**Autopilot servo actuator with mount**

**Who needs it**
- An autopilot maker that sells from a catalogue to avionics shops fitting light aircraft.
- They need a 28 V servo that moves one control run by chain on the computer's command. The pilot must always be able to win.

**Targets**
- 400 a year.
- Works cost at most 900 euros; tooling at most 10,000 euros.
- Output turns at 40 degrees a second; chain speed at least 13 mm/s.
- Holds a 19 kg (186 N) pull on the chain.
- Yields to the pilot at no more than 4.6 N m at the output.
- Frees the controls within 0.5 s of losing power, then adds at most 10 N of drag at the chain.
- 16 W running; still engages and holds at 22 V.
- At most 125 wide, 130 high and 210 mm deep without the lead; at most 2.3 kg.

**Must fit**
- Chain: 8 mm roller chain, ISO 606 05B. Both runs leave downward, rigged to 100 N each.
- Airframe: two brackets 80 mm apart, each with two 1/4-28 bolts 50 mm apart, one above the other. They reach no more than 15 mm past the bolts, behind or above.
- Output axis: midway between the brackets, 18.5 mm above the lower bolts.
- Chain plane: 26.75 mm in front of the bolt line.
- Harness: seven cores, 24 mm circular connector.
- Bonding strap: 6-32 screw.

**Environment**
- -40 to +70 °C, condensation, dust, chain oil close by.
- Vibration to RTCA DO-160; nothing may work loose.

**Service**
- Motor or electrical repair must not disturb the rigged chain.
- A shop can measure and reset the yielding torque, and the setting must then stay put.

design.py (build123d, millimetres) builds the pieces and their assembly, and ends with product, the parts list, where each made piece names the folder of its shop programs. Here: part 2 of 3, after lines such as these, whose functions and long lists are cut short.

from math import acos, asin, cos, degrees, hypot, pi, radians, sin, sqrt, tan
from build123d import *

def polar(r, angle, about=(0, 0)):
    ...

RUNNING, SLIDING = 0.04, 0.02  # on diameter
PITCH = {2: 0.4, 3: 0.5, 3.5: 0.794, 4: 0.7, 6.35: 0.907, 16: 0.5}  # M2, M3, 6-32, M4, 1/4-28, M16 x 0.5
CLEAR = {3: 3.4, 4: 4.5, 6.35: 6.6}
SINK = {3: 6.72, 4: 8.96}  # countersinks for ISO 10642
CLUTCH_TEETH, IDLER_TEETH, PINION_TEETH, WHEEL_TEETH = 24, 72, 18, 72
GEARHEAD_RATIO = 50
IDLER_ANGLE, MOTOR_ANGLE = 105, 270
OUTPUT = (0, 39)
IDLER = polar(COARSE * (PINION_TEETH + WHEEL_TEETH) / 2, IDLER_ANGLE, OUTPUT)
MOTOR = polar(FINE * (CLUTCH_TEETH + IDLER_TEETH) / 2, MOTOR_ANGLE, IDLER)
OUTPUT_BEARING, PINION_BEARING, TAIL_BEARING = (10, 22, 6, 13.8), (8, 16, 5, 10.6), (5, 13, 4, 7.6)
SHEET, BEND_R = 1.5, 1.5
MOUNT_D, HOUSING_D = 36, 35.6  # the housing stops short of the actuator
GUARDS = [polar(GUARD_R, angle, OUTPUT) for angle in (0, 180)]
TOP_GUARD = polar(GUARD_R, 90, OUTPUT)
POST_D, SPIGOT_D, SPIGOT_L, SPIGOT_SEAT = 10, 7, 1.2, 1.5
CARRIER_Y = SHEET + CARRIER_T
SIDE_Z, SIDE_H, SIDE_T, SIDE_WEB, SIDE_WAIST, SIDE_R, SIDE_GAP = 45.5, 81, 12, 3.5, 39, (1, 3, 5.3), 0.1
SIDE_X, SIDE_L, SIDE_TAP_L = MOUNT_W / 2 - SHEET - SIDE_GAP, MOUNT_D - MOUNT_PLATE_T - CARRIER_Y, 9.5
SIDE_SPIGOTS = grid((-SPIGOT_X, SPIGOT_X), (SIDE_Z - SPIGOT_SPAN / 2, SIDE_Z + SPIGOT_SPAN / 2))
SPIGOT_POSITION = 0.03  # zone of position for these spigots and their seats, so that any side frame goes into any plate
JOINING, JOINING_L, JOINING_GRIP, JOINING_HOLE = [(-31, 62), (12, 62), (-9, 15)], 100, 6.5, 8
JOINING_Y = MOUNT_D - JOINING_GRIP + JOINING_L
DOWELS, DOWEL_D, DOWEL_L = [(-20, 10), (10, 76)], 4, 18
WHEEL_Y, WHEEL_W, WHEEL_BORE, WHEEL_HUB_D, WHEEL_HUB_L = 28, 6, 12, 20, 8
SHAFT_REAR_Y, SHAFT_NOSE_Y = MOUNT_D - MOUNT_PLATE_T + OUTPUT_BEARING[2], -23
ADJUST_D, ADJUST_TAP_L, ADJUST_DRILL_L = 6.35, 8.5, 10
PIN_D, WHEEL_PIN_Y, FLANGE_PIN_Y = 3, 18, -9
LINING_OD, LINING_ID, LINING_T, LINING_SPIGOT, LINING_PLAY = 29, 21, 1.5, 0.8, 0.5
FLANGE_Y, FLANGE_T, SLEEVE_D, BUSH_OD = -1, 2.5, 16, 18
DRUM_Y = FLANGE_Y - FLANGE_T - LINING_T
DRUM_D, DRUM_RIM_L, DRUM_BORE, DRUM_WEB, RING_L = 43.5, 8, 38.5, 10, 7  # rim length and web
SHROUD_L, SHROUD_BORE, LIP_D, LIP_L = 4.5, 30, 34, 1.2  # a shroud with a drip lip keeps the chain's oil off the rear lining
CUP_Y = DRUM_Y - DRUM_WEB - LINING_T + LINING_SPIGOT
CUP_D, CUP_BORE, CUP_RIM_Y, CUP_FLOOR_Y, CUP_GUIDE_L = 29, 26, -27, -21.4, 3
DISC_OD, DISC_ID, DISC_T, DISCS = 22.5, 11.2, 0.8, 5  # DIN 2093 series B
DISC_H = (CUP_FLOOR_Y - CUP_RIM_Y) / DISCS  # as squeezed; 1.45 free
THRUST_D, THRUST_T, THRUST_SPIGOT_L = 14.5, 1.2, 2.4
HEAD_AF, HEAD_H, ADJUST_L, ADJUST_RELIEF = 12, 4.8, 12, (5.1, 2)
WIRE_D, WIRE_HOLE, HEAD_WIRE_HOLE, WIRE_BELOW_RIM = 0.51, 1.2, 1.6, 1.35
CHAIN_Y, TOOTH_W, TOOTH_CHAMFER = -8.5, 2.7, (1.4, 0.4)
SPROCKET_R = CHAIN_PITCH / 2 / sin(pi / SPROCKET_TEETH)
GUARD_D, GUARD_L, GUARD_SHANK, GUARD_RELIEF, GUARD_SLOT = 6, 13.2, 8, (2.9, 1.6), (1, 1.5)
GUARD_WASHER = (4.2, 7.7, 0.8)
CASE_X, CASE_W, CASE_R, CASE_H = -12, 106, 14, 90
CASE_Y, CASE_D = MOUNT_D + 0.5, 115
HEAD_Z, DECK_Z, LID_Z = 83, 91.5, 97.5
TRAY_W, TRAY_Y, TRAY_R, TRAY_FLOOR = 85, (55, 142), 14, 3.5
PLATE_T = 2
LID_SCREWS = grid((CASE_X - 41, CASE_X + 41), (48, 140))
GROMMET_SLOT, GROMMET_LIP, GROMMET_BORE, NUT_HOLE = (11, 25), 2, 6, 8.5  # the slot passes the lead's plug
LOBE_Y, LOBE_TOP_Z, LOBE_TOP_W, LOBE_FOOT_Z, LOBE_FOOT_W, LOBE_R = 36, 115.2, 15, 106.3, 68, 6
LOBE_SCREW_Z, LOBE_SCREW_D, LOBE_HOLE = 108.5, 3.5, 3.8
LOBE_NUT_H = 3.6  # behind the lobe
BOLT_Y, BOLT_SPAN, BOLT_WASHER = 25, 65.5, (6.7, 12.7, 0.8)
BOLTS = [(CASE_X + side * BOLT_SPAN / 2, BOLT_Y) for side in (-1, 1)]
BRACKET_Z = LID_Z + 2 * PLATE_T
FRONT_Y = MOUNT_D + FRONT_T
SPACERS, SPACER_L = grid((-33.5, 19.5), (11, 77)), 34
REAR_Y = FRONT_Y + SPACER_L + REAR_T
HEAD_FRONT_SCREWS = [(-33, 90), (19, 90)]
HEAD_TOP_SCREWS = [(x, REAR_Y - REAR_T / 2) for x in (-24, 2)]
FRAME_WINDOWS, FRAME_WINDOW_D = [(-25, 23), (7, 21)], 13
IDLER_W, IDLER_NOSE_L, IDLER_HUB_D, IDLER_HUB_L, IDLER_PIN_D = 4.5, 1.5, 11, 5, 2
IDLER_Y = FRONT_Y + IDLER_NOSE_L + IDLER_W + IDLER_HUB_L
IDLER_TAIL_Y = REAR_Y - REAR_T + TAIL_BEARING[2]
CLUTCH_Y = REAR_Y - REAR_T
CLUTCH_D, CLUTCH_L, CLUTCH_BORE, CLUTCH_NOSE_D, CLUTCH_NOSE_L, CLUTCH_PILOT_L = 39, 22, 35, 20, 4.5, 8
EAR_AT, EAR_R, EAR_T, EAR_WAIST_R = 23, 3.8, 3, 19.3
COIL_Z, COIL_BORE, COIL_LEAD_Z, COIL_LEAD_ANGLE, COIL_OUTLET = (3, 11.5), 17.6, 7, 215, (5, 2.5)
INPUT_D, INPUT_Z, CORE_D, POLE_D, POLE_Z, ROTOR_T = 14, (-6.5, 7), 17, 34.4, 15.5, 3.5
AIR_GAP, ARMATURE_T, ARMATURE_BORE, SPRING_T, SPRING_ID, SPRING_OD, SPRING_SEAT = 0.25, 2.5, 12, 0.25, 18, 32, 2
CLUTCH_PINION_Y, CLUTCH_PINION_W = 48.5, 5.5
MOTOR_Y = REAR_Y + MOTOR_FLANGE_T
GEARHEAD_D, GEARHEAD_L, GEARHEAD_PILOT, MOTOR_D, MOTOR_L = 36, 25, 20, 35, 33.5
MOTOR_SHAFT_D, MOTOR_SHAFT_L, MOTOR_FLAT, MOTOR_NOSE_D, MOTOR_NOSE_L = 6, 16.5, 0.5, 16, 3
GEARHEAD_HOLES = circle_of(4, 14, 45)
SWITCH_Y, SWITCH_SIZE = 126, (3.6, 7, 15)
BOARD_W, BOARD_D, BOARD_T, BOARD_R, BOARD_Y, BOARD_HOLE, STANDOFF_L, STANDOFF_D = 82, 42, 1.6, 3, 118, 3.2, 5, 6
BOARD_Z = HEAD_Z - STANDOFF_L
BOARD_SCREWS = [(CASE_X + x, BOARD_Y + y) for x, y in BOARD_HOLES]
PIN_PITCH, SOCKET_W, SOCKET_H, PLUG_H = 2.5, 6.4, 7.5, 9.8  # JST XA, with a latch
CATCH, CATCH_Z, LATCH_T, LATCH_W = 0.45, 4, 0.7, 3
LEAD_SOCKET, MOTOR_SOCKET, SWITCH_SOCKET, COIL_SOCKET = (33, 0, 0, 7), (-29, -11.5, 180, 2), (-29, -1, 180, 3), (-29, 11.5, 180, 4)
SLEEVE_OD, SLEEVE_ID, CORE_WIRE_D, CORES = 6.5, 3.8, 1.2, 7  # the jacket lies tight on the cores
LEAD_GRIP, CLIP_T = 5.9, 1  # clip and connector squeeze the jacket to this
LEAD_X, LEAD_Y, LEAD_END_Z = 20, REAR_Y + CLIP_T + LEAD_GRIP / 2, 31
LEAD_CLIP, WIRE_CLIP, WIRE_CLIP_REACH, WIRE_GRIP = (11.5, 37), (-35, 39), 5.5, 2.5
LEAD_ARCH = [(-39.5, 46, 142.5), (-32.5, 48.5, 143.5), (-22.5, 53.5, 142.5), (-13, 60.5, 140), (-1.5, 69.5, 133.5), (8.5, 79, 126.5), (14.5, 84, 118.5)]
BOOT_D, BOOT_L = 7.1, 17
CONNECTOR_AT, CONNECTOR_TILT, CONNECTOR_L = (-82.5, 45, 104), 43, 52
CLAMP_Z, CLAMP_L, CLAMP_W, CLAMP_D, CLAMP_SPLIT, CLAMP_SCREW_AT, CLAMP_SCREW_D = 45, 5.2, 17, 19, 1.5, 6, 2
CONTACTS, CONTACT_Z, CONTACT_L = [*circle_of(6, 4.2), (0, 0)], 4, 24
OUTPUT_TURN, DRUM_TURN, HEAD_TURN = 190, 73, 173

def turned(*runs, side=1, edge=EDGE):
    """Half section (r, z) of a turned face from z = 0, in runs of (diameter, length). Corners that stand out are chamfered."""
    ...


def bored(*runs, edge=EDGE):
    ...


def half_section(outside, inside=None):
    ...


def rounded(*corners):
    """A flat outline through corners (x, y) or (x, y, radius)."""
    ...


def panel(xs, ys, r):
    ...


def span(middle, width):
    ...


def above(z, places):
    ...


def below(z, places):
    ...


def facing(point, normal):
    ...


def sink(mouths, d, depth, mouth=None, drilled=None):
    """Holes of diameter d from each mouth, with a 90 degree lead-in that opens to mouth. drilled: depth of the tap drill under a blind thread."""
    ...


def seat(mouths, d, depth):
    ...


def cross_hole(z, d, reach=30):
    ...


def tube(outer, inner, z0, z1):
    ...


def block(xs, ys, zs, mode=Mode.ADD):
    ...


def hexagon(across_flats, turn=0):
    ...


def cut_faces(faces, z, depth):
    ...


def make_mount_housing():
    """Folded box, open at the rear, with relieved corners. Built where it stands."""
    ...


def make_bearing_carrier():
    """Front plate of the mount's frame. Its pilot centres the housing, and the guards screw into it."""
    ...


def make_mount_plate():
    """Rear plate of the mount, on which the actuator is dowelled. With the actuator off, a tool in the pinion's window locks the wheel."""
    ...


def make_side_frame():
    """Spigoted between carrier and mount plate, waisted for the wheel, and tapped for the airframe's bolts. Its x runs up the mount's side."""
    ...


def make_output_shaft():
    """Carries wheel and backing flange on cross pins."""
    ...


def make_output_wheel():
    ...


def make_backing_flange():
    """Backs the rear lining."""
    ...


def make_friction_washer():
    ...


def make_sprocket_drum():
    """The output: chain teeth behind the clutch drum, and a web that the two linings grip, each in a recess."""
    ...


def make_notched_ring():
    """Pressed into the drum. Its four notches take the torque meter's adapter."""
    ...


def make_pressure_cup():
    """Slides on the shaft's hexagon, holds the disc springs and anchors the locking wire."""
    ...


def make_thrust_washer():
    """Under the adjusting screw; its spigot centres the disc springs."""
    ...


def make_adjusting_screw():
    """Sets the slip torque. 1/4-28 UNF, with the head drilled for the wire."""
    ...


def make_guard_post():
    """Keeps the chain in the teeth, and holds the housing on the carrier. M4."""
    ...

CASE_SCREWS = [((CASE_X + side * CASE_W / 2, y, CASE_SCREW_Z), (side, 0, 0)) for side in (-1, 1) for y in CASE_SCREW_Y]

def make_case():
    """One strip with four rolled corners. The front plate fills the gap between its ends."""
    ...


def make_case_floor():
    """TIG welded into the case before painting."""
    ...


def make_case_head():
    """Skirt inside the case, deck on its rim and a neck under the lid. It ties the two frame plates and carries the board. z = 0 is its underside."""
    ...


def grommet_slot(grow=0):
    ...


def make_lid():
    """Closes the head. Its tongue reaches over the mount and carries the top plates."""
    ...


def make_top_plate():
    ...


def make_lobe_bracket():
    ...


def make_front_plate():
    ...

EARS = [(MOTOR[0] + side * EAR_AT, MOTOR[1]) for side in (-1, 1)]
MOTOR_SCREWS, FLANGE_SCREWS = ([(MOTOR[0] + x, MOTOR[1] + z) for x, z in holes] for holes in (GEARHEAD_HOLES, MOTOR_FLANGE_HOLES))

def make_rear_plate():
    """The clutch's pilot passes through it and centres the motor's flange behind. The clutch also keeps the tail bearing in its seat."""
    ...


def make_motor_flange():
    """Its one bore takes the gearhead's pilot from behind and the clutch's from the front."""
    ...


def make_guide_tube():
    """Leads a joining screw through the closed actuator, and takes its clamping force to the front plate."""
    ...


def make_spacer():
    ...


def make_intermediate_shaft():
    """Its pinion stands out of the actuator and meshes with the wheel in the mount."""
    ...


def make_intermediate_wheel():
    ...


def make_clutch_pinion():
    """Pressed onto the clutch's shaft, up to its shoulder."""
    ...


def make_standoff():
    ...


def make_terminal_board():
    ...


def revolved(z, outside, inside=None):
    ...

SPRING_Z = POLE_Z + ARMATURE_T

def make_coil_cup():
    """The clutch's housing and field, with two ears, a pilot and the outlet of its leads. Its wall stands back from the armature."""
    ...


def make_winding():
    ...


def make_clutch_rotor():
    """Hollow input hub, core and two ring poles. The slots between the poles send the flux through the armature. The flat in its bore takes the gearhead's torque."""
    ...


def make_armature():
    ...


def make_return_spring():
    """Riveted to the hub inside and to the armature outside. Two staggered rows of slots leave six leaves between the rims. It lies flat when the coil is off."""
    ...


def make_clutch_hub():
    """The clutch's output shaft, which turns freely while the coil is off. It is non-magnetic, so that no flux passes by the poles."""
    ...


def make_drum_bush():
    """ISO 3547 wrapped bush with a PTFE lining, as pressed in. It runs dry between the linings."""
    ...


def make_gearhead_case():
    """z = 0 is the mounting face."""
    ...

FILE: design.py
def make_gearhead_output():
    """Shaft with its flat, planet carrier and planets"""
    with BuildPart() as output:
        revolve(half_section([(13, -11), (13, -8.1), ((MOTOR_SHAFT_D - SLIDING) / 2, -8.1), *turned((MOTOR_SHAFT_D - SLIDING, MOTOR_SHAFT_L))[2:]]), Axis.Z)
        with BuildSketch(Plane.XY.offset(-11)):
            with PolarLocations(9, 3):
                Circle(6.3)
        extrude(amount=-10.5)
        block((MOTOR_SHAFT_D / 2 - MOTOR_FLAT, MOTOR_SHAFT_D), span(0, MOTOR_SHAFT_D), (4, MOTOR_SHAFT_L), Mode.SUBTRACT)
    return output.part


def make_gearhead_sun():
    with BuildPart() as sun:
        add(tube(5, 3, MOTOR_NOSE_L + 0.5 - GEARHEAD_L, -11.5))
    return sun.part


TERMINAL_Z = -GEARHEAD_L - MOTOR_L + 2
TERMINAL_X, TERMINAL_SIDE = -MOTOR_D / 2 - 3, 4


def make_motor_stator():
    """Steel shell with two magnets, two brushes and their solder tabs."""
    back = -GEARHEAD_L - MOTOR_L
    with BuildPart() as stator:
        add(Pos(0, 0, back - 2) * Solid.revolve(half_section(turned((10, 2), (MOTOR_D, MOTOR_L), (MOTOR_NOSE_D, MOTOR_NOSE_L), edge=0.4),
                                                             bored((3.04, 4), (32.6, MOTOR_L - 4), (3.04, 2 + MOTOR_NOSE_L), edge=0)), 360, Axis.Z))
        for turn in (25, 205):
            add(Solid.revolve(half_section([(16.4, back + 10), (16.4, back + 30)], [(12, back + 10), (12, back + 30)]), 130, Axis.Z).rotate(Axis.Z, turn))
        for side in (-1, 1):
            block(span(side * 8, 8.9), span(0, 3), (back + 1, back + 6))
            block((TERMINAL_X, -16.8), span(side * TERMINAL_SIDE, 2.8), span(TERMINAL_Z, 0.6))
    return stator.part


def make_motor_rotor():
    """Shaft, commutator and five-slot wound armature"""
    back = -GEARHEAD_L - MOTOR_L
    with BuildPart() as rotor:
        add(Pos(0, 0, back - 1.5) * Solid.revolve(half_section(turned((3, 3.6), (7, 6), (19, 4), (23.2, 16), (19, 3), (7, 0.3), (3, 14.6))), 360, Axis.Z))
        with Locations((0, 0, back + 20)):
            with PolarLocations(11.5, 5):
                Box(3.6, 2, 17, mode=Mode.SUBTRACT)
    return rotor.part


def switch_section(grow=0):
    thick, wide, _ = SWITCH_SIZE
    return panel((-MOTOR_D / 2 - thick - grow, -MOTOR_D / 2 + 2), span(0, wide + 2 * grow), 1 + grow)


def make_thermal_switch():
    with BuildPart() as switch:
        extrude(switch_section(), SWITCH_SIZE[2] / 2, both=True)
        Cylinder(MOTOR_D / 2, SWITCH_SIZE[2], mode=Mode.SUBTRACT)
    return switch.part


def make_switch_clip():
    """A spring band round the motor, with a pocket for the thermal switch."""
    with BuildPart() as clip:
        with BuildSketch():
            Circle(MOTOR_D / 2 + 0.5)
            add(switch_section(0.5))
            Circle(MOTOR_D / 2, mode=Mode.SUBTRACT)
            add(switch_section(), mode=Mode.SUBTRACT)
            with Locations((MOTOR_D / 2, 0)):
                Rectangle(MOTOR_D / 2, 20, mode=Mode.SUBTRACT)
        extrude(amount=4, both=True)
    return clip.part


def make_socket(ways):
    """Shrouded header along y, standing on the board. The slot in one wall keys the plug, and the other has the catch for its latch."""
    length, wall = (ways + 1) * PIN_PITCH, SOCKET_W / 2
    with BuildPart() as socket:
        block(span(0, SOCKET_W), span(0, length), (0, SOCKET_H))
        block(span(0, SOCKET_W - 1.6), span(0, length - 1.6), (2, SOCKET_H), Mode.SUBTRACT)
        block((-wall, 0), span(0, 1.6), (3, SOCKET_H), Mode.SUBTRACT)
        extrude(Plane.XZ * rounded((wall, CATCH_Z), (wall + CATCH, CATCH_Z), (wall + CATCH, CATCH_Z + 0.4), (wall, CATCH_Z + 1.8)), LATCH_W / 2, both=True)
    return socket.part


def make_plug(ways):
    length, wall = (ways + 1) * PIN_PITCH, SOCKET_W / 2
    barb, arm, top = wall + 0.05, wall + CATCH + 0.05, PLUG_H - 1
    latch = rounded((0, top), (arm, top), (arm, CATCH_Z), (barb, CATCH_Z), (barb, CATCH_Z - 0.4), (arm, CATCH_Z - 1.2), (arm + LATCH_T, CATCH_Z - 1.2), (arm + LATCH_T, PLUG_H), (0, PLUG_H))
    with BuildPart() as plug:
        block(span(0, SOCKET_W - 1.7), span(0, length - 1.7), (2, PLUG_H))
        block(span(0, SOCKET_W - 1), span(0, length - 0.5), (top, PLUG_H))
        block((0.2 - wall, 0), span(0, 1.4), (3.5, PLUG_H))
        extrude(Plane.XZ * latch, LATCH_W / 2, both=True)
    return plug.part


def make_grommet():
    """Oval, so that its slot in the lid passes the finished lead's plug. z = 0 is the lid's underside."""
    with BuildPart() as grommet:
        extrude(grommet_slot(), PLATE_T)
        for z in (-GROMMET_LIP, PLATE_T):
            extrude(Pos(0, 0, z) * grommet_slot(GROMMET_LIP), GROMMET_LIP)
        chamfer([edge for k in (0, -1) for edge in grommet.edges().group_by(Axis.Z)[k]], 0.6)
        sink(below(-GROMMET_LIP, [(0, 0)]), GROMMET_BORE, PLATE_T + 2 * GROMMET_LIP)
    return grommet.part


def make_hole_plug():
    """z = 0 is the wall's outer face."""
    with BuildPart() as plug:
        add(revolved(-2 * SHEET, turned((JOINING_HOLE + 1.4, SHEET), (JOINING_HOLE, SHEET), (JOINING_HOLE + 3, SHEET), edge=0)))
        chamfer([edge for k in (0, -1) for edge in plug.edges().group_by(Axis.Z)[k]], 0.8)
    return plug.part


def make_p_clip(bore, reach, width):
    """z = 0 lies on the plate, and the origin is its screw hole."""
    loop = bore / 2 + CLIP_T
    with BuildPart() as clip:
        with BuildSketch(Plane.XZ):
            with Locations((reach, loop)):
                Circle(loop)
            with Locations((-width / 2, 0)):
                Rectangle(reach + width / 2, 2 * CLIP_T, align=Align.MIN)
            with Locations((reach, loop)):
                Circle(bore / 2, mode=Mode.SUBTRACT)
        extrude(amount=width / 2, both=True)
        sink(below(0, [(0, 0)]), CLEAR[3], 2 * CLIP_T)
    return clip.part


CONNECTOR_WAY = Vector(cos(radians(CONNECTOR_TILT)), 0, sin(radians(CONNECTOR_TILT)))
CONNECTOR = Plane(CONNECTOR_AT, x_dir=(-CONNECTOR_WAY.Z, 0, CONNECTOR_WAY.X), z_dir=CONNECTOR_WAY).location


def lead_arch():
    leaving, upright = Vector(CONNECTOR_AT) + CONNECTOR_WAY * CONNECTOR_L, Vector(LEAD_X, LEAD_Y, LID_Z + PLATE_T + GROMMET_LIP)
    return Edge.make_spline([leaving, *LEAD_ARCH, upright], [CONNECTOR_WAY, (0, 0, -1)], scale=False)


def lead_path():
    inside, arch = Vector(CONNECTOR_AT) + CONNECTOR_WAY * (CLAMP_Z - 2), lead_arch()
    return Wire([Edge.make_line(inside, arch @ 0), arch, Edge.make_line(arch @ 1, (LEAD_X, LEAD_Y, LEAD_END_Z))])


def make_lead_boot():
    """Shrunk on where the lead leaves the grommet."""
    arch = lead_arch()
    path = arch.trim(1 - BOOT_L / arch.length, 1)
    with BuildPart() as boot:
        with BuildSketch(Plane(path @ 0, z_dir=path % 0)):
            Circle(BOOT_D / 2)
            Circle(SLEEVE_OD / 2, mode=Mode.SUBTRACT)
        sweep(path=path)
    return boot.part


def make_lead_sleeve():
    path = lead_path()
    with BuildPart() as sleeve:
        with BuildSketch(Plane(path @ 0, z_dir=path % 0)):
            Circle(SLEEVE_OD / 2)
            Circle(SLEEVE_ID / 2, mode=Mode.SUBTRACT)
        sweep(path=path)
    return sleeve.part


def make_receptacle():
    """Free-hanging receptacle of the AMP CPC pattern: coupling thread, flange and contact insert. z = 0 is its mouth."""
    lead, root, crest = 3.2, 10.6, 11.8
    with BuildPart() as shell:
        revolve(half_section(turned((2 * root, 10), (28, 2.3), (21, 9.7), (18, 7), edge=0.4)), Axis.Z)
        ridge = Plane.XZ * Face(Wire.make_polygon([(root - 0.3, 0.5), (crest, 1.1), (crest, 2.1), (root - 0.3, 2.7)]))
        add(Solid.sweep(ridge, Wire([Edge.make_helix(lead, 2 * lead, root, center=(0, 0, 1.6))]), is_frenet=True))
        seat(below(0, [(0, 0)]), 17.5, 12)
        sink(below(0, CONTACTS), 1.6, 30)
        block((8, 9.6), span(0, 2.4), (0, 12), Mode.SUBTRACT)  # keyway
    return shell.part


def make_contact():
    with BuildPart() as contact:
        revolve(half_section(turned((1.6, CONTACT_L + 3), edge=0.4)), Axis.Z)
    return contact.part


def clamp_block():
    return Solid.extrude(Pos(0, 0, CLAMP_Z) * panel(span(0, CLAMP_W), span(0, CLAMP_D), 5), (0, 0, CLAMP_L))


def clamp_screws(x):
    return [facing((x, side * CLAMP_SCREW_AT, CLAMP_Z + CLAMP_L / 2), (1, 0, 0)) for side in (-1, 1)]


def clamp_window():
    sink([facing((CLAMP_SPLIT, CLAMP_D / 2, CLAMP_Z + CLAMP_L / 2), (0, 1, 0))], 2.6, 3)


def make_backshell():
    """Ribbed nut, cone and the fixed half of the cable clamp."""
    outside = [(12.5, 22), (12.5, 23.3), (10.7, 23.3), (10.7, 31.5), (8, 43), (7.6, CLAMP_Z), (5.6, CLAMP_Z), (5.6, CONNECTOR_L)]
    inside = [(9, 22), (9, 31), (5.5, CLAMP_Z - 2), (SLEEVE_OD / 2, CLAMP_Z - 1), (LEAD_GRIP / 2, CLAMP_Z), (LEAD_GRIP / 2, CONNECTOR_L)]
    with BuildPart() as shell:
        revolve(half_section(outside, inside), Axis.Z)
        with Locations((0, 0, 27)):
            with PolarLocations(10.7, 8, 22):
                Box(1.6, 1.4, 7.6)
        add(clamp_block())
        sink(above(CONNECTOR_L, [(0, 0)]), LEAD_GRIP, CONNECTOR_L - CLAMP_Z)
        block((CLAMP_SPLIT - 0.3, CLAMP_W), span(0, 2 * CLAMP_D), (CLAMP_Z, CONNECTOR_L), Mode.SUBTRACT)
        sink(clamp_screws(CLAMP_SPLIT), CLAMP_SCREW_D, 8)
        clamp_window()
    return shell.part


def make_clamp_bar():
    with BuildPart() as bar:
        add(clamp_block())
        add(tube(11.2, 1, CLAMP_Z, CONNECTOR_L))
        sink(above(CONNECTOR_L, [(0, 0)]), LEAD_GRIP, CONNECTOR_L - CLAMP_Z)
        split(bisect_by=Plane.YZ.offset(CLAMP_SPLIT), keep=Keep.TOP)
        sink(clamp_screws(CLAMP_W / 2), 2.4, CLAMP_W / 2)
        sink(clamp_screws(CLAMP_W / 2), 4.2, 2.5)
        clamp_window()
    return bar.part


# ---------------------------------------------------------------- standard parts

def shank(d, length):
    return [(0.38 * d, -length), (d / 2, -length + 0.12 * d), (d / 2, 0)]


def make_cap_screw(d, length):
    head = {3: 5.5, 4: 7}[d]
    with BuildPart() as screw:
        revolve(half_section([*shank(d, length), (head / 2, 0), (head / 2, 0.9 * d), (0.45 * head, d)]), Axis.Z)
        cut_faces([hexagon({3: 2.5, 4: 3}[d])], d, -0.55 * d)
    return screw.part


def make_flat_screw(d, length):
    with BuildPart() as screw:
        revolve(half_section([*shank(d, length)[:2], (d / 2, (d - SINK[d]) / 2), (SINK[d] / 2, 0)]), Axis.Z)
        cut_faces([hexagon({3: 2, 4: 2.5}[d])], 0, -0.44 * d)
    return screw.part


def make_domed_screw(d, length, head, rim, height, slot, crossed=False):
    with BuildPart() as screw:
        with BuildSketch(Plane.XZ):
            with BuildLine():
                Polyline((0, height), (0, -length), *shank(d, length), (head / 2, 0), (head / 2, rim))
                TangentArc((0, height), (head / 2, rim), tangent=(1, 0))
            make_face()
        revolve(axis=Axis.Z)
        with Locations((0, 0, height)):
            for turn in (0, 90) if crossed else (0,):
                Box(head * (0.5 if crossed else 1.1), slot, height, rotation=(0, 0, turn), mode=Mode.SUBTRACT)
    return screw.part


def make_top_bolt():
    """AN4H-5A: 1/4-28, a 7/16 inch head drilled through two flats."""
    flats, height, length = 11.1, 4, 16.7
    corner = flats / sqrt(3) + 0.1
    with BuildPart() as bolt:
        revolve(half_section([(2.2, -length), (3.175, 1 - length), (3.175, 0), (5.4, 0), (corner, 0.5), (corner, height - 0.6), (5.4, height)]), Axis.Z)
        cut_faces([Face(Wire.make_circle(flats), [hexagon(flats, 30).outer_wire()])], 0, height)
        cross_hole(height / 2, HEAD_WIRE_HOLE)
    return bolt.part


def make_anchor_nut():
    """z = 0 is the lid's underside."""
    with BuildPart() as nut:
        revolve(half_section([(3.8, -7), (4.4, -1), (5.2, -1), (5.2, 0), ((NUT_HOLE + RUNNING) / 2, 0), ((NUT_HOLE + RUNNING) / 2, 1.8)], [(3.175, -7), (3.175, 1.8)]), Axis.Z)
    return nut.part


def make_lobe_nut():
    """MS21042L06: a hexagon of 3/16 inch on a round base."""
    with BuildPart() as nut:
        revolve(half_section([(3.1, 0), (3.1, 0.5), (2.4, 1.2), (2.1, 1.2)], [(0, 0), (0, 1.2)]), Axis.Z)
        extrude(hexagon(4.76), LOBE_NUT_H)
        sink(below(0, [(0, 0)]), LOBE_SCREW_D, LOBE_NUT_H)
    return nut.part


def make_washer(bore, outside, thickness):
    with BuildPart() as washer:
        add(tube(outside, bore, 0, thickness))
    return washer.part


def make_dowel(d, length):
    with BuildPart() as dowel:
        revolve(half_section(turned((d, length), edge=d / 10)), Axis.Z)
    return dowel.part


def make_spring_pin(d, length):
    """Along x, about its middle."""
    with BuildPart() as pin:
        add(Rot(0, 90, 0) * Pos(0, 0, -length / 2) * Solid.revolve(half_section(turned((d, length), edge=d / 12), bored((0.6 * d, length), edge=0)), 345, Axis.Z))
    return pin.part


def make_inner_ring(bearing):
    bore, _, width, rib = bearing
    with BuildPart() as ring:
        revolve(half_section(turned((rib, width), edge=0), bored((bore, width), edge=0.2)), Axis.Z)
    return ring.part


def make_outer_ring(bearing):
    """With its balls and shields"""
    _, outside, width, rib = bearing
    with BuildPart() as ring:
        revolve(half_section(turned((outside, width)), bored((rib + 0.1, width), edge=0)), Axis.Z)
    return ring.part


def make_disc_spring():
    with BuildPart() as disc:
        revolve(half_section([(DISC_OD / 2, 0), (DISC_OD / 2, DISC_T)], [(DISC_ID / 2, DISC_H - DISC_T), (DISC_ID / 2, DISC_H)]), Axis.Z)
    return disc.part


def make_locking_wire():
    """Round the screw's head and through it, twisted out to the cup, through the cup's rim and back to a pigtail. z = 0 is the rim."""
    level, rim, eye = THRUST_T + HEAD_H / 2, (CUP_D + CUP_BORE) / 4, -WIRE_BELOW_RIM + 0.2
    at = lambda r, angle, z: Vector(*polar(r, angle), z)
    start, end = at(9.6, HEAD_TURN + 10, level - 0.5), at(rim, OUTPUT_TURN, 1.3)
    twist = Plane(start, x_dir=(end - start).cross(Vector(0, 0, 1)), z_dir=end - start)
    strand = lambda phase: [twist.from_local_coords((*polar(0.3, phase + 45 * k), (end - start).length * k / 12)) for k in range(13)]
    wrap = [at(r, HEAD_TURN + angle, level) for angle, r in ((22, 7), (30, 7.3), (45, 6.7), (60, 6.45), (75, 6.7), (90, 7.3), (105, 6.7), (120, 6.45), (135, 6.7), (150, 7.3), (165, 6.8), (176, 6.5))]
    through = [at(r, HEAD_TURN, level) for r in (-5.6, -4.5, -2.5, 0, 3, 5.5, 6.8)]
    loop = [at(rim + r, OUTPUT_TURN, z) for r, z in ((1.1, 0.5), (1.35, -0.4), (0.8, eye), (0, eye), (-0.8, eye), (-1.3, -0.4), (-1, 0.35))]
    tail = [at(9.1, HEAD_TURN + 4, level + 0.5), at(8.9, HEAD_TURN - 3, level + 0.9)]
    path = Edge.make_spline([*wrap, *through, *strand(270), *loop[:-1], loop[-1], *strand(90)[9::-1], *tail])
    with BuildPart() as wire:
        with BuildSketch(Plane(path @ 0, z_dir=path % 0)):
            Circle(WIRE_D / 2)
        sweep(path=Wire([path.trim(k / 12, (k + 1) / 12) for k in range(12)]))
    return wire.part


# ---------------------------------------------------------------- placing

def on(place, y, turn=0):
    """At (x, z) and y, with the piece's z toward the front."""
    return Pos(place[0], y, place[1]) * Rot(90, 0, 0) * Rot(0, 0, turn)


def behind(place, y, turn=0):
    return Pos(place[0], y, place[1]) * Rot(-90, 0, 0) * Rot(0, 0, turn)


def meshed(turn, teeth, toward, other):
    """The angle of a gear of other teeth that lies toward an angle from one that stands at turn."""
    return toward + 180 + 180 / other + (toward - turn) * teeth / other


ORIGIN = (0, 0)
IDLER_TURN = meshed(OUTPUT_TURN, WHEEL_TEETH, IDLER_ANGLE, PINION_TEETH) % (360 / PINION_TEETH) + 80
CLUTCH_TURN = meshed(IDLER_TURN, IDLER_TEETH, MOTOR_ANGLE, CLUTCH_TEETH)
BOARD = Pos(CASE_X, BOARD_Y, BOARD_Z) * Rot(180, 0, 0)
DOWN, UP, FORE, AFT, LEFT, RIGHT = (0, 0, -1), (0, 0, 1), (0, -1, 0), (0, 1, 0), (-1, 0, 0), (1, 0, 0)


def at_axis(place, y):
    return [place[0], y, place[1]]


def on_board(socket):
    x, y, turn, _ = socket
    return BOARD * Pos(x, y, BOARD_T) * Rot(0, 0, turn)


def plug_pin(socket, pin):
    return (on_board(socket) * Pos(0, (pin - (socket[3] + 1) / 2) * PIN_PITCH, PLUG_H)).position


def wire(colour, *points):
    return {"d": CORE_WIRE_D, "finish": f"{colour} plastic", "through": [["frame", list(point), list(way)] for point, way in points]}


def lead_core(k, colour):
    """From its contact in the connector, through the sleeve, to its place in the board's plug."""
    path, side = lead_path(), Vector(-CONNECTOR_WAY.Z, 0, CONNECTOR_WAY.X)
    points = [((CONNECTOR * Pos(*CONTACTS[k], CONTACT_Z + CONTACT_L + 3)).position, CONNECTOR_WAY)]
    for n in range(31):
        point, way = path @ (n / 30), path % (n / 30)
        side = (side - way * side.dot(way)).normalized()
        points.append((point + side.rotate(Axis((0, 0, 0), way), 60 * k) * CORE_WIRE_D * (k < 6), way))
    last, pin = points[-1][0], plug_pin(LEAD_SOCKET, k + 1)
    return wire(colour, *points, (((last.X + pin.X) / 2, (last.Y + pin.Y) / 2, LEAD_END_Z - (pin.Y - last.Y) / 2), AFT), ((pin.X, pin.Y, LEAD_END_Z), UP), (pin, UP))


def motor_wire(k, colour):
    pin, z = plug_pin(MOTOR_SOCKET, 2 - k), MOTOR[1] + (2 * k - 1) * TERMINAL_SIDE
    return wire(colour, (pin, DOWN), ((pin.X - 1, pin.Y + 6, z + 2), (0, 1, -0.5)), ((MOTOR[0] + TERMINAL_X, MOTOR_Y - TERMINAL_Z, z), RIGHT))


def switch_wire(k, colour):
    pin, x, z = plug_pin(SWITCH_SOCKET, 3 - 2 * k), MOTOR[0] - (MOTOR_D + SWITCH_SIZE[0]) / 2 - 0.6, MOTOR[1] + (2 * k - 1) * 1.5
    y = SWITCH_Y - SWITCH_SIZE[2] / 2
    return wire(colour, (pin, DOWN), ((pin.X, y - 4, z + 3), (0, -1, -0.5)), (((pin.X + x) / 2, y - 10, z), RIGHT), ((x, y - 3, z), AFT), ((x, y, z), AFT))


def coil_wire(k, colour):
    """From its plug down through the clip, forward through the rear plate's window, and into the clutch's outlet."""
    pin, apart, (dx, dz) = plug_pin(COIL_SOCKET, 1 + 3 * k), (k - 0.5) * CORE_WIRE_D, polar(1, COIL_LEAD_ANGLE)
    x, y, (window_x, window_z) = WIRE_CLIP[0] + WIRE_CLIP_REACH + apart, REAR_Y + CLIP_T + WIRE_GRIP / 2, FRAME_WINDOWS[0]
    clip = [((x, y, WIRE_CLIP[1] + z), DOWN) for z in (4, -5)]
    window = [((window_x - 3 + apart, side, window_z + 1), FORE) for side in (REAR_Y - 3, CLUTCH_Y - 1)]
    outlet = [(at_axis(polar(r, COIL_LEAD_ANGLE, MOTOR), CLUTCH_Y - COIL_LEAD_Z + apart), (-dx, 0, -dz)) for r in (CLUTCH_D / 2 + COIL_OUTLET[1] + 1, CLUTCH_BORE / 2)]
    rising = ((window_x - 8 + apart, CLUTCH_Y - COIL_LEAD_Z + apart, window_z + 7), UP)
    return wire(colour, (pin, DOWN), ((pin.X + 4 + apart, y + 10, WIRE_CLIP[1] + 13), (0.5, -1, -0.4)), *clip, *window, rising, *outlet)


def copies(name, count, first=1):
    return [f"{name}-{k}" for k in range(first, first + count)]


def put(names, way=None, travel=30):
    names = [names] if isinstance(names, str) else names
    return {"put": names, "from": list(way), "travel": travel} if way else {"put": names}


def made(folder, material, finish, **more):
    return {"folder": folder, "material": material, "finish": finish, **more}


def positioned(places, d, zs):
    return {"features": [{"at": [x, y, z], "d": d, "position": SPIGOT_POSITION} for x, y in places for z in zs]}


def thread(d, start, end, male):
    return {"male": male, "d": d, "pitch": PITCH[d], "from": list(start), "to": list(end)}


if __name__ == "__main__":
    side_frame, spacer, guide_tube, standoff, guard_post = make_side_frame(), make_spacer(), make_guide_tube(), make_standoff(), make_guard_post()
    lining, disc, guard_washer, bolt_washer = make_friction_washer(), make_disc_spring(), make_washer(*GUARD_WASHER), make_washer(*BOLT_WASHER)
    output_inner, output_outer = make_inner_ring(OUTPUT_BEARING), make_outer_ring(OUTPUT_BEARING)
    frame_screw, motor_screw, joining_screw, cap_screw = make_flat_screw(4, 12), make_flat_screw(3, 10), make_cap_screw(4, JOINING_L), make_cap_screw(3, 8)
    cover_screw, board_screw = make_domed_screw(3, 6, 5.6, 1, 2.4, 0.7, True), make_domed_screw(3, 10, 5.6, 1, 2.4, 0.7, True)
    clamp_screw, top_bolt, anchor_nut = make_domed_screw(CLAMP_SCREW_D, 11, 4, 0.7, 1.6, 0.6), make_top_bolt(), make_anchor_nut()
    dowel, contact, flange_screw, hole_plug = make_dowel(DOWEL_D, DOWEL_L), make_contact(), make_cap_screw(3, 10), make_hole_plug()
    bearing_ys = (CARRIER_Y, SHAFT_REAR_Y)

    assembly = Compound(children=[
        on(ORIGIN, REAR_Y) * make_rear_plate(),  # Rear plate-1
        on(ORIGIN, FRONT_Y) * make_front_plate(),  # Front plate-1
        *[on(place, FRONT_Y + SPACER_L + SPIGOT_L) * spacer for place in SPACERS],  # Spacer
        *[behind(place, REAR_Y) * frame_screw for place in SPACERS],  # Frame screw

        *[on(place, MOUNT_D) * frame_screw for place in SPACERS + HEAD_FRONT_SCREWS],  # Frame screw
        *[on(place, FRONT_Y) * dowel for place in DOWELS],  # Dowel
        *[on(place, JOINING_Y) * guide_tube for place in JOINING],  # Guide tube
        on(MOTOR, MOTOR_Y) * make_motor_flange(),  # Motor flange-1
        *[behind(place, MOTOR_Y) * flange_screw for place in FLANGE_SCREWS],  # Flange screw
        on(MOTOR, MOTOR_Y) * make_gearhead_case(),  # Gearhead case-1
        on(MOTOR, MOTOR_Y, MOTOR_ANGLE) * make_gearhead_output(),  # Gearhead output-1
        on(MOTOR, MOTOR_Y) * make_gearhead_sun(),  # Gearhead sun-1
        on(MOTOR, MOTOR_Y) * make_motor_stator(),  # Motor stator-1
        on(MOTOR, MOTOR_Y) * make_motor_rotor(),  # Motor rotor-1
        *[on(place, REAR_Y) * motor_screw for place in MOTOR_SCREWS],  # Motor screw
        on(MOTOR, SWITCH_Y) * make_thermal_switch(),  # Thermal switch-1
        on(MOTOR, SWITCH_Y) * make_switch_clip(),  # Switch clip-1
        on(MOTOR, CLUTCH_Y) * make_coil_cup(),  # Coil cup-1
        on(MOTOR, CLUTCH_Y) * make_winding(),  # Clutch coil-1
        on(MOTOR, CLUTCH_Y, MOTOR_ANGLE) * make_clutch_rotor(),  # Clutch rotor-1
        on(MOTOR, CLUTCH_Y) * make_armature(),  # Armature-1
        on(MOTOR, CLUTCH_Y) * make_return_spring(),  # Return spring-1
        on(MOTOR, CLUTCH_Y) * make_clutch_hub(),  # Clutch hub-1
        on(MOTOR, CLUTCH_PINION_Y, CLUTCH_TURN) * make_clutch_pinion(),  # Clutch pinion-1
        *[on(place, CLUTCH_Y - EAR_T) * cap_screw for place in EARS],  # Cap screw
        on(IDLER, IDLER_TAIL_Y, IDLER_TURN) * make_intermediate_shaft(),  # Intermediate shaft-1
        on(IDLER, IDLER_Y, IDLER_TURN) * make_intermediate_wheel(),  # Intermediate wheel-1
        on(IDLER, IDLER_Y - IDLER_HUB_L / 2, IDLER_TURN) * make_spring_pin(IDLER_PIN_D, 10),  # Intermediate pin-1
        on(IDLER, FRONT_Y) * make_inner_ring(PINION_BEARING),  # Pinion bearing inner-1
        on(IDLER, FRONT_Y) * make_outer_ring(PINION_BEARING),  # Pinion bearing outer-1
        on(IDLER, IDLER_TAIL_Y) * make_inner_ring(TAIL_BEARING),  # Tail bearing inner-1
        on(IDLER, IDLER_TAIL_Y) * make_outer_ring(TAIL_BEARING),  # Tail bearing outer-1
        Pos(0, 0, HEAD_Z) * make_case_head(),  # Case head-1
        *[place * cap_screw for place in above(HEAD_Z + TRAY_FLOOR, HEAD_TOP_SCREWS)],  # Cap screw
        *[place * standoff for place in above(BOARD_Z, BOARD_SCREWS)],  # Standoff
        BOARD * make_terminal_board(),  # Terminal board-1
        *[place * board_screw for place in below(BOARD_Z - BOARD_T, BOARD_SCREWS)],  # Board screw
        on_board(LEAD_SOCKET) * make_socket(LEAD_SOCKET[3]),  # Lead socket-1
        on_board(LEAD_SOCKET) * make_plug(LEAD_SOCKET[3]),  # Lead plug-1
        on_board(MOTOR_SOCKET) * make_socket(MOTOR_SOCKET[3]),  # Two-way socket-1
        on_board(MOTOR_SOCKET) * make_plug(MOTOR_SOCKET[3]),  # Two-way plug-1
        on_board(SWITCH_SOCKET) * make_socket(SWITCH_SOCKET[3]),  # Three-way socket-1
        on_board(SWITCH_SOCKET) * make_plug(SWITCH_SOCKET[3]),  # Three-way plug-1
        on_board(COIL_SOCKET) * make_socket(COIL_SOCKET[3]),  # Four-way socket-1
        on_board(COIL_SOCKET) * make_plug(COIL_SOCKET[3]),  # Four-way plug-1
        Pos(0, 0, LID_Z) * make_lid(),  # Lid-1
        *[place * cover_screw for place in above(LID_Z + PLATE_T, LID_SCREWS)],  # Cover screw
        *[place * anchor_nut for place in above(LID_Z, BOLTS)],  # Anchor nut
        Pos(LEAD_X, LEAD_Y, LID_Z) * make_grommet(),  # Grommet-1
        Pos() * make_lead_sleeve(),  # Lead sleeve-1
        Pos() * make_lead_boot(),  # Lead boot-1
        behind(LEAD_CLIP, REAR_Y) * make_p_clip(LEAD_GRIP, LEAD_X - LEAD_CLIP[0], 8),  # Lead clip-1
        behind(WIRE_CLIP, REAR_Y) * make_p_clip(WIRE_GRIP, WIRE_CLIP_REACH, 7),  # Wire clip-1
        *[behind(place, REAR_Y + 2 * CLIP_T) * cover_screw for place in (LEAD_CLIP, WIRE_CLIP)],  # Cover screw
        CONNECTOR * make_receptacle(),  # Receptacle-1
        *[CONNECTOR * Pos(*place, CONTACT_Z) * contact for place in CONTACTS],  # Contact
        CONNECTOR * make_backshell(),  # Backshell-1
        CONNECTOR * make_clamp_bar(),  # Clamp bar-1
        *[CONNECTOR * place * clamp_screw for place in clamp_screws(CLAMP_W / 2 - 2.5)],  # Clamp screw
        Pos() * make_case(),  # Case-1
        Pos() * make_case_floor(),  # Case floor-1
        *[facing(*screw) * cover_screw for screw in CASE_SCREWS],  # Cover screw
        on(ORIGIN, MOUNT_D) * make_mount_plate(),  # Mount plate-1
        on(ORIGIN, CARRIER_Y) * make_bearing_carrier(),  # Bearing carrier-1
        *[on((0, SIDE_Z), CARRIER_Y + SIDE_L + SPIGOT_L, turn) * side_frame for turn in (90, -90)],  # Side frame
        *[behind(place, MOUNT_D) * frame_screw for place in SIDE_SPIGOTS],  # Frame screw
        *[on(place, SHEET) * frame_screw for place in SIDE_SPIGOTS],  # Frame screw
        *[behind(place, JOINING_Y) * joining_screw for place in JOINING],  # Joining screw
        *[behind(place, CASE_Y + CASE_D) * hole_plug for place in JOINING],  # Hole plug
        *[on(OUTPUT, y) * output_inner for y in bearing_ys],  # Output bearing inner
        *[on(OUTPUT, y) * output_outer for y in bearing_ys],  # Output bearing outer
        on(OUTPUT, SHAFT_REAR_Y, OUTPUT_TURN) * make_output_shaft(),  # Output shaft-1
        on(OUTPUT, WHEEL_Y, OUTPUT_TURN) * make_output_wheel(),  # Output wheel-1
        on(OUTPUT, WHEEL_PIN_Y, OUTPUT_TURN) * make_spring_pin(PIN_D, WHEEL_HUB_D),  # Wheel pin-1
        on(OUTPUT, SHEET, OUTPUT_TURN) * make_backing_flange(),  # Backing flange-1
        on(OUTPUT, FLANGE_PIN_Y, OUTPUT_TURN) * make_spring_pin(PIN_D, SLEEVE_D - 2),  # Flange pin-1
        *[on(OUTPUT, y) * lining for y in (DRUM_Y + LINING_T, DRUM_Y - DRUM_WEB)],  # Friction washer
        on(OUTPUT, DRUM_Y + SHROUD_L, DRUM_TURN) * make_sprocket_drum(),  # Sprocket drum-1
        on(OUTPUT, DRUM_Y) * make_drum_bush(),  # Drum bush-1
        on(OUTPUT, DRUM_Y - DRUM_WEB, DRUM_TURN) * make_notched_ring(),  # Notched ring-1
        on(OUTPUT, CUP_Y, OUTPUT_TURN) * make_pressure_cup(),  # Pressure cup-1
        *[(behind if k % 2 else on)(OUTPUT, CUP_FLOOR_Y - (k + k % 2) * DISC_H) * disc for k in range(DISCS)],  # Disc spring
        on(OUTPUT, CUP_RIM_Y + THRUST_SPIGOT_L) * make_thrust_washer(),  # Thrust washer-1
        on(OUTPUT, CUP_RIM_Y - THRUST_T + ADJUST_L, HEAD_TURN) * make_adjusting_screw(),  # Adjusting screw-1
        on(OUTPUT, CUP_RIM_Y) * make_locking_wire(),  # Locking wire-1
        Pos() * make_mount_housing(),  # Mount housing-1
        *[on(place, 0) * guard_washer for place in (*GUARDS, TOP_GUARD)],  # Guard washer
        *[on(place, GUARD_SHANK - GUARD_WASHER[2], turn) * guard_post for place, turn in zip(GUARDS, (33, 14))],  # Guard post
        on(TOP_GUARD, -GUARD_WASHER[2], -13) * make_domed_screw(4, 8, 7, 2, 3.3, 1.1),  # Guard screw-1
        Pos(0, 0, LID_Z + PLATE_T) * make_top_plate(),  # Top plate-1
        Pos(0, 0, BRACKET_Z) * make_lobe_bracket(),  # Lobe bracket-1
        on((CASE_X, LOBE_SCREW_Z), LOBE_Y, 7) * make_domed_screw(LOBE_SCREW_D, 6.4, 6.6, 0.6, 2.6, 1),  # Lobe screw-1
        behind((CASE_X, LOBE_SCREW_Z), LOBE_Y + PLATE_T) * make_lobe_nut(),  # Lobe nut-1
        *[place * bolt_washer for place in above(BRACKET_Z + PLATE_T, BOLTS)],  # Bolt washer
        *[Pos(*place, BRACKET_Z + PLATE_T + BOLT_WASHER[2]) * Rot(0, 0, turn) * top_bolt for place, turn in zip(BOLTS, (-58, -111))],  # Top bolt
    ])

    ALLOY, SHEET_ALLOY, FREE_STEEL, STAINLESS = "aluminium 6061-T6", "aluminium 5052-H32", "free-cutting steel 11SMnPb30", "stainless steel 303"
    WRINKLE, YELLOW_ZINC = "#303033 paint", "#dcb87f zinc"
    DC_MOTOR, GEARHEAD = "brushed DC motor 28 V 6 W, 15 mN m at 4000 rpm", "planetary gearbox 36 mm, 50:1, 1.2 N m"
    CLUTCH = "housed in-line electromagnetic friction clutch, 39 mm, 1.1 N m, 28 V 0.2 A, with 6 mm D-bore input, bored through, and 6 mm output shaft"
    CPC = "circular plastic free-hanging receptacle connector, 24 mm, with 7 pin contacts and cable clamp, 28 V supply, 5 A a contact"
    towards = lambda turn: (cos(radians(turn)), 0, sin(radians(turn)))
    engage_clutch = ["Coil cup-1", "Clutch coil-1", "Clutch rotor-1", "Armature-1", "Return spring-1", "Clutch hub-1"]
    sockets = {"Lead": LEAD_SOCKET, "Two-way": MOTOR_SOCKET, "Three-way": SWITCH_SOCKET, "Four-way": COIL_SOCKET}
    slip_clutch = ["Backing flange-1", "Flange pin-1", *copies("Friction washer", 2), "Pressure cup-1", *copies("Disc spring", DISCS), "Thrust washer-1", "Adjusting screw-1", "Locking wire-1"]

    product = {
        "name": "Autopilot servo actuator with mount",
        "yearly": 400,
        "part_of": "aircraft autopilot",
        "pieces": {
            "Mount housing": made("mount_housing", SHEET_ALLOY, WRINKLE),
            "Bearing carrier": made("bearing_carrier", ALLOY, "black anodised aluminium"),
            "Mount plate": made("mount_plate", ALLOY, "black anodised aluminium"),
            "Side frame": made("side_frame", ALLOY, "aluminium"),
            "Output shaft": made("output_shaft", "alloy steel 42CrMo4", "steel", threads=[thread(ADJUST_D, (0, 0, SHAFT_REAR_Y - SHAFT_NOSE_Y), (0, 0, SHAFT_REAR_Y - SHAFT_NOSE_Y - ADJUST_TAP_L), False)]),
            "Output wheel": made("output_wheel", "alloy steel 42CrMo4", "blackened steel"),
            "Backing flange": made("backing_flange", STAINLESS, "stainless steel"),
            "Friction washer": made("friction_washer", "phenolic laminate", "#5a3b22 plastic"),
            "Sprocket drum": made("sprocket_drum", "alloy steel 42CrMo4", "nickel"),
            "Notched ring": made("notched_ring", STAINLESS, "stainless steel"),
            "Pressure cup": made("pressure_cup", STAINLESS, "stainless steel"),
            "Thrust washer": made("thrust_washer", STAINLESS, "stainless steel"),
            "Adjusting screw": made("adjusting_screw", "alloy steel 42CrMo4", "zinc steel", threads=[thread(ADJUST_D, (0, 0, 0), (0, 0, ADJUST_L - ADJUST_RELIEF[1]), True)]),
            "Guard post": made("guard_post", FREE_STEEL, "zinc steel", threads=[thread(4, (0, 0, 0), (0, 0, GUARD_SHANK - GUARD_RELIEF[1]), True)]),
            "Case": made("case", SHEET_ALLOY, WRINKLE),
            "Case floor": made("case_floor", SHEET_ALLOY, WRINKLE),
            "Case head": made("case_head", ALLOY, WRINKLE),
            "Lid": made("lid", SHEET_ALLOY, WRINKLE),
            "Top plate": made("top_plate", "steel DC01", YELLOW_ZINC),
            "Lobe bracket": made("lobe_bracket", "steel DC01", YELLOW_ZINC),
            "Front plate": made("front_plate", ALLOY, "black anodised aluminium"),
            "Rear plate": made("rear_plate", ALLOY, "aluminium"),
            "Spacer": made("spacer", ALLOY, "aluminium"),
            "Guide tube": made("guide_tube", ALLOY, "aluminium"),
            "Motor flange": made("motor_flange", ALLOY, "aluminium"),
            "Intermediate shaft": made("intermediate_shaft", "case-hardening steel 16MnCr5", "steel"),
            "Intermediate wheel": made("intermediate_wheel", "alloy steel 42CrMo4", "blackened steel"),
            "Clutch pinion": made("clutch_pinion", "alloy steel 42CrMo4", "blackened steel"),
            "Standoff": made("standoff", ALLOY, "aluminium"),
            "Terminal board": made("terminal_board", "FR4", "green"),
            "Gearhead case": {"bought": GEARHEAD, "material": "steel", "finish": "steel", "grams": 95,
                              "threads": [*(thread(3, (x, y, 0), (x, y, -6.5), False) for x, y in GEARHEAD_HOLES), thread(MOTOR_NOSE_D, (0, 0, -GEARHEAD_L), (0, 0, MOTOR_NOSE_L - GEARHEAD_L), False)]},
            "Gearhead sun": {"bought": GEARHEAD, "material": "steel", "finish": "steel", "grams": 1},
            "Gearhead output": {"bought": GEARHEAD, "material": "steel", "finish": "steel", "grams": 50},
            "Motor stator": {"bought": DC_MOTOR, "material": "steel", "finish": "zinc steel", "grams": 80, "threads": [thread(MOTOR_NOSE_D, (0, 0, -GEARHEAD_L), (0, 0, MOTOR_NOSE_L - GEARHEAD_L), True)]},
            "Motor rotor": {"bought": DC_MOTOR, "material": "copper", "finish": "copper", "grams": 45},
            "Coil cup": {"bought": CLUTCH, "material": "steel", "finish": "zinc steel", "grams": 75},
            "Clutch coil": {"bought": CLUTCH, "material": "copper", "finish": "copper", "grams": 30},
            "Clutch rotor": {"bought": CLUTCH, "material": "steel", "finish": "steel", "grams": 40},
            "Armature": {"bought": CLUTCH, "material": "steel", "finish": "blackened steel", "grams": 16},
            "Return spring": {"bought": CLUTCH, "material": "spring steel", "finish": "stainless steel", "grams": 1, "flexible": True},
            "Clutch hub": {"bought": CLUTCH, "material": STAINLESS, "finish": "stainless steel", "grams": 12},
            "Drum bush": {"bought": "PTFE-lined wrapped dry bush ISO 3547, 16 x 18 x 10", "material": "bronze", "finish": "bronze", "grams": 4},
            "Thermal switch": {"bought": "bimetal thermal switch 100 C, normally closed, 28 V 2 A", "material": "steel", "finish": "white plastic", "grams": 2},
            "Switch clip": {"bought": "spring band clip for a 35 mm motor", "material": "spring steel", "finish": "stainless steel", "grams": 3, "flexible": True},
            **{f"{name} socket": {"bought": f"JST XA header socket B{ways:02d}B-XASK-1, 3 A", "material": "PA6", "finish": "white plastic", "grams": ways / 5} for name, (*_, ways) in sockets.items()},
            **{f"{name} plug": {"bought": f"JST XA latching plug XAP-{ways:02d}V-1, 3 A", "material": "PA6", "finish": "white plastic", "grams": ways / 5} for name, (*_, ways) in sockets.items()},
            "Grommet": {"bought": "oval rubber grommet for a slot of 11 x 25 x 2, bore 6", "material": "rubber", "finish": "black rubber", "grams": 2},
            "Hole plug": {"bought": "blind rubber grommet for a hole of 8 x 1.5", "material": "rubber", "finish": "black rubber", "grams": 0.4},
            "Lead sleeve": {"bought": "polychloroprene jacket of a seven-core cable, 6.5 x 3.8", "material": "rubber CR", "finish": "#434448 plastic", "grams": 5, "flexible": True},
            "Lead boot": {"bought": "adhesive-lined heat-shrink sleeve 9/3", "material": "rubber CR", "finish": "#434448 plastic", "grams": 0.2, "flexible": True},
            "Lead clip": {"bought": "nylon P-clip cable clamp 6", "material": "PA6", "finish": "white plastic", "grams": 0.5},
            "Wire clip": {"bought": "nylon P-clip cable clamp 2.5", "material": "PA6", "finish": "white plastic", "grams": 0.3},
            "Receptacle": {"bought": CPC, "material": "PA6-GF30", "finish": "#46474a plastic", "grams": 9},
            "Contact": {"bought": CPC, "material": "brass", "finish": "gold", "grams": 0.4},
            "Backshell": {"bought": CPC, "material": "PA6-GF30", "finish": "#46474a plastic", "grams": 6,
                          "threads": [thread(CLAMP_SCREW_D, place.position, place.position - Vector(7, 0, 0), False) for place in clamp_screws(CLAMP_SPLIT)]},
            "Clamp bar": {"bought": CPC, "material": "PA6-GF30", "finish": "#46474a plastic", "grams": 1},
            "Clamp screw": {"bought": CPC, "material": "steel", "finish": "zinc steel", "grams": 0.4, "threads": [thread(CLAMP_SCREW_D, (0, 0, 0), (0, 0, -11), True)]},
            "Disc spring": {"bought": "disc spring DIN 2093 B 22.5 x 11.2 x 0.8, free height 1.45", "material": "spring steel", "finish": "blackened steel", "grams": 1.9, "flexible": True},
            "Locking wire": {"bought": "Monel safety wire MS20995NC20, 0.51 mm", "material": "nickel silver", "finish": "stainless steel", "grams": 0.1, "flexible": True},
            "Output bearing inner": {"bought": "BEARING 6900"},
            "Output bearing outer": {"bought": "BEARING 6900"},
            "Pinion bearing inner": {"bought": "BEARING 688"},
            "Pinion bearing outer": {"bought": "BEARING 688"},
            "Tail bearing inner": {"bought": "BEARING 695"},
            "Tail bearing outer": {"bought": "BEARING 695"},
            "Frame screw": {"bought": "ISO10642 M4x12"},
            "Motor screw": {"bought": "ISO10642 M3x10"},
            "Joining screw": {"bought": "ISO4762 M4x100"},
            "Flange screw": {"bought": "ISO4762 M3x10"},
            "Cap screw": {"bought": "ISO4762 M3x8"},
            "Cover screw": {"bought": "ISO7045 M3x6"},
            "Board screw": {"bought": "ISO7045 M3x10"},
            "Dowel": {"bought": "ISO2338 4x18"},
            "Wheel pin": {"bought": "spring pin ISO 8752 3 x 20", "material": "spring steel", "finish": "blackened steel", "grams": 0.7},
            "Flange pin": {"bought": "spring pin ISO 8752 3 x 14", "material": "spring steel", "finish": "blackened steel", "grams": 0.5},
            "Intermediate pin": {"bought": "spring pin ISO 8752 2 x 10", "material": "spring steel", "finish": "blackened steel", "grams": 0.2},
            "Guard washer": {"bought": "small washer NAS620-8", "material": "steel", "finish": "zinc steel", "grams": 0.2},
            "Guard screw": {"bought": "slotted fillister head screw M4 x 8", "material": "steel", "finish": "zinc steel", "grams": 1.5, "threads": [thread(4, (0, 0, 0), (0, 0, -8), True)]},
            "Lobe screw": {"bought": "slotted round head screw 6-32 x 1/4", "material": "steel", "finish": "zinc steel", "grams": 0.9, "threads": [thread(LOBE_SCREW_D, (0, 0, 0), (0, 0, -6.4), True)]},
            "Lobe nut": {"bought": "self-locking nut 6-32 MS21042L06", "material": "steel", "finish": "blackened steel", "grams": 0.3, "threads": [thread(LOBE_SCREW_D, (0, 0, 0), (0, 0, LOBE_NUT_H), False)]},
            "Top bolt": {"bought": "drilled-head hexagon bolt AN4H-5A", "material": "steel", "finish": "zinc steel", "grams": 7, "threads": [thread(6.35, (0, 0, -4.8), (0, 0, -16.7), True)]},
            "Bolt washer": {"bought": "washer AN960-416L", "material": "steel", "finish": "zinc steel", "grams": 0.6},
            "Anchor nut": {"bought": "knurled self-clinching lock nut 1/4-28", "material": "steel", "finish": "blackened steel", "grams": 1.8, "threads": [thread(6.35, (0, 0, 1.8), (0, 0, -7), False)]},
        },
        "bodies": {
            "frame": ["Rear plate-1"],
            "output shaft": ["Output shaft-1", "Output wheel-1", "Wheel pin-1", *copies("Output bearing inner", 2), *slip_clutch],
            "drum": ["Sprocket drum-1", "Drum bush-1", "Notched ring-1"],
            "intermediate shaft": ["Intermediate shaft-1", "Intermediate wheel-1", "Intermediate pin-1", "Pinion bearing inner-1", "Tail bearing inner-1"],
            "clutch hub": ["Clutch hub-1", "Clutch pinion-1", "Return spring-1"],
            "armature": ["Armature-1"],
            "clutch rotor": ["Clutch rotor-1", "Gearhead output-1"],
            "motor rotor": ["Motor rotor-1", "Gearhead sun-1"],
        },
        # Every machine screw goes in with thread locker, the top bolts and the lobe screw into lock nuts. The teeth and the gearhead's shaft are greased.
        "joins": [
            *[[ring, "Output shaft-1", "press"] for ring in copies("Output bearing inner", 2)], ["Pinion bearing inner-1", "Intermediate shaft-1", "press"],
            ["Wheel pin-1", "Output shaft-1", "press"], ["Wheel pin-1", "Output wheel-1", "press"],
            ["Flange pin-1", "Output shaft-1", "press"], ["Flange pin-1", "Backing flange-1", "press"],
            ["Intermediate pin-1", "Intermediate shaft-1", "press"], ["Intermediate pin-1", "Intermediate wheel-1", "press"],
            ["Friction washer-1", "Backing flange-1", "glue"], ["Friction washer-2", "Pressure cup-1", "glue"],
            ["Drum bush-1", "Sprocket drum-1", "press"], ["Notched ring-1", "Sprocket drum-1", "press"],
            ["Locking wire-1", "Adjusting screw-1", "tie"], ["Locking wire-1", "Pressure cup-1", "tie"],
            ["Clutch pinion-1", "Clutch hub-1", "press"], *[[guide, "Front plate-1", "glue"] for guide in copies("Guide tube", 3)],
            *[[pin, "Front plate-1", "press"] for pin in copies("Dowel", 2)],
            ["Gearhead sun-1", "Motor rotor-1", "press"],
            ["Switch clip-1", "Motor stator-1", "clamp"], ["Switch clip-1", "Thermal switch-1", "clamp"],
            *[[f"{name} socket-1", "Terminal board-1", "solder"] for name in sockets], *[[f"{name} plug-1", f"{name} socket-1", "snap"] for name in sockets],
            *[[nut, "Lid-1", "press"] for nut in copies("Anchor nut", 2)],
            ["Grommet-1", "Lid-1", "snap"], ["Lead clip-1", "Lead sleeve-1", "clamp"], ["Backshell-1", "Lead sleeve-1", "clamp"], ["Lead boot-1", "Lead sleeve-1", "glue"],
            ["Case floor-1", "Case-1", "weld"], *[[plug, "Case-1", "snap"] for plug in copies("Hole plug", 3)],
        ],
        "joints": [
            {"name": "output", "type": "hinge", "on": "frame", "moves": "output shaft", "at": at_axis(OUTPUT, WHEEL_PIN_Y), "axis": AFT},
            {"name": "slip", "type": "hinge", "on": "output shaft", "moves": "drum", "at": at_axis(OUTPUT, DRUM_Y - DRUM_WEB / 2), "axis": AFT, "holds_by": ["Friction washer-2", "Sprocket drum-1"]},
            {"name": "intermediate", "type": "hinge", "on": "frame", "moves": "intermediate shaft", "at": at_axis(IDLER, IDLER_Y), "axis": AFT},
            {"name": "hub", "type": "hinge", "on": "frame", "moves": "clutch hub", "at": at_axis(MOTOR, CLUTCH_PINION_Y), "axis": AFT},
            # The coil holds the armature at 0; without current the spring takes it to its stop.
            {"name": "release", "type": "slide", "on": "clutch hub", "moves": "armature", "at": at_axis(MOTOR, CLUTCH_Y - SPRING_Z), "axis": FORE, "range": [0, AIR_GAP]},
            {"name": "freewheel", "type": "hinge", "on": "clutch hub", "moves": "clutch rotor", "at": at_axis(MOTOR, CLUTCH_Y - POLE_Z), "axis": AFT, "holds_by": ["Clutch rotor-1", "Armature-1"], "after": {"release": AIR_GAP}},
            {"name": "motor", "type": "hinge", "on": "frame", "moves": "motor rotor", "at": at_axis(MOTOR, MOTOR_Y + GEARHEAD_L + MOTOR_L / 2), "axis": AFT},
        ],
        "stops": [{"joint": "release", "at": AIR_GAP, "between": ["Armature-1", "Clutch hub-1"]}],
        "couples": [
            {"follows": "intermediate", "drive": "output", "ratio": -WHEEL_TEETH / PINION_TEETH, "between": ["Intermediate shaft-1", "Output wheel-1"]},
            {"follows": "hub", "drive": "intermediate", "ratio": -IDLER_TEETH / CLUTCH_TEETH, "between": ["Clutch pinion-1", "Intermediate wheel-1"]},
            # The motor is geared to the clutch rotor, and follows the hub only while the clutch is in
            {"follows": "motor", "drive": "hub", "ratio": GEARHEAD_RATIO, "between": ["Gearhead sun-1", "Gearhead output-1"], "unit": True},
        ],
        "springs": [{"copy": "Return spring-1", "from": ["clutch hub", at_axis(polar(SPRING_ID / 2, 0, MOTOR), CLUTCH_Y - SPRING_Z - AIR_GAP)], "to": ["armature", at_axis(polar(SPRING_OD / 2, 0, MOTOR), CLUTCH_Y - SPRING_Z)]}],
        # 15 mN m x 600 at 0.67 efficiency gives 6 N m at the output shaft, and the engage clutch's 1.1 N m gives 13.
        # Both stand before the slip clutch, which lets 4.0 to 4.3 N m through to the chain.
        "drives": [
            {"joint": "output", "by": ["Motor stator-1", "Motor rotor-1"], "rated": 6, "peak": 13, "speed": 40, "brake": False},
        ],
        # The payload is the chain's pull just under slip, given as a weight on the pitch circle
        "tools": [{"on": "Sprocket drum-1", "at": [OUTPUT[0] + SPROCKET_R, CHAIN_Y, OUTPUT[1]], "payload_kg": 19}],
        # Supply: all from the aircraft's autopilot computer, through the seven cores of the lead (22 AWG, 5 A) to J1 on the terminal board.
        #   cores 1, 2  motor, +-28 V from the computer's amplifier, 0.35 A running and 1.2 A stalled: one contact of relay K1 (2 A), chokes, a two-way suppressor, J2, red and black wires to the brush tabs
        #   core 5      28 V 0.22 A through breaker, on/off switch and the pilot's interrupt button, then through K1's other contact, which holds K1 and the clutch in
        #   core 6      28 V from the engage button, fed behind the interrupt, pulls both in; clutch coil on J4, two yellow wires, with a diode and a Zener for a quick drop-out
        #   core 3      return of both coils, through the thermal switch on the motor: J3, two white wires
        #   core 4      tells the computer that the thermal switch is open
        #   core 7      case ground: the board's mounting pad, its screw and standoff, to the head
        # Breaker, switch, interrupt and thermal switch each cut the motor and free the controls, and both stay off until the pilot engages again. No brake, no encoder.
        "cables": [
            *[lead_core(k, colour) for k, colour in enumerate(("red", "black", "white", "blue", "yellow", "orange", "green"))],
            motor_wire(0, "red"), motor_wire(1, "black"), coil_wire(0, "yellow"), coil_wire(1, "yellow"), switch_wire(0, "white"), switch_wire(1, "white"),
        ],
        "order": [
            put("Rear plate-1"),
            put(["Tail bearing outer-1", "Tail bearing inner-1"], FORE),
            # The pinion is pressed on against a mandrel that passes the clutch's hollow input and bears on the end of its output shaft. The housing hangs free.
            {"group": "clutch", "steps": [put(engage_clutch), put("Clutch pinion-1", FORE)]},
            put("@clutch", FORE), put(copies("Cap screw", 2), FORE),
            put(copies("Spacer", 4), FORE, 40), put(copies("Frame screw", 4), AFT),
            {"group": "front", "steps": [
                put("Front plate-1"), put(["Pinion bearing outer-1", "Pinion bearing inner-1"], AFT), put(copies("Dowel", 2), FORE),
                put("Intermediate shaft-1", FORE, 60), put("Intermediate wheel-1", AFT, 45), put("Intermediate pin-1", towards(IDLER_TURN))]},
            put("@front", FORE, 50), put(copies("Frame screw", 4, 5), FORE), put(copies("Guide tube", 3), AFT, 50),

            {"group": "head", "steps": [
                put("Case head-1"), put(copies("Standoff", 4), DOWN),
                {"group": "board", "steps": [put("Terminal board-1"), put([f"{name} socket-1" for name in sockets], DOWN)]},
                put("@board", DOWN), put(copies("Board screw", 4), DOWN)]},
            put("@head", UP, 40), put(copies("Frame screw", 2, 9), FORE), put(copies("Cap screw", 2, 3), UP),
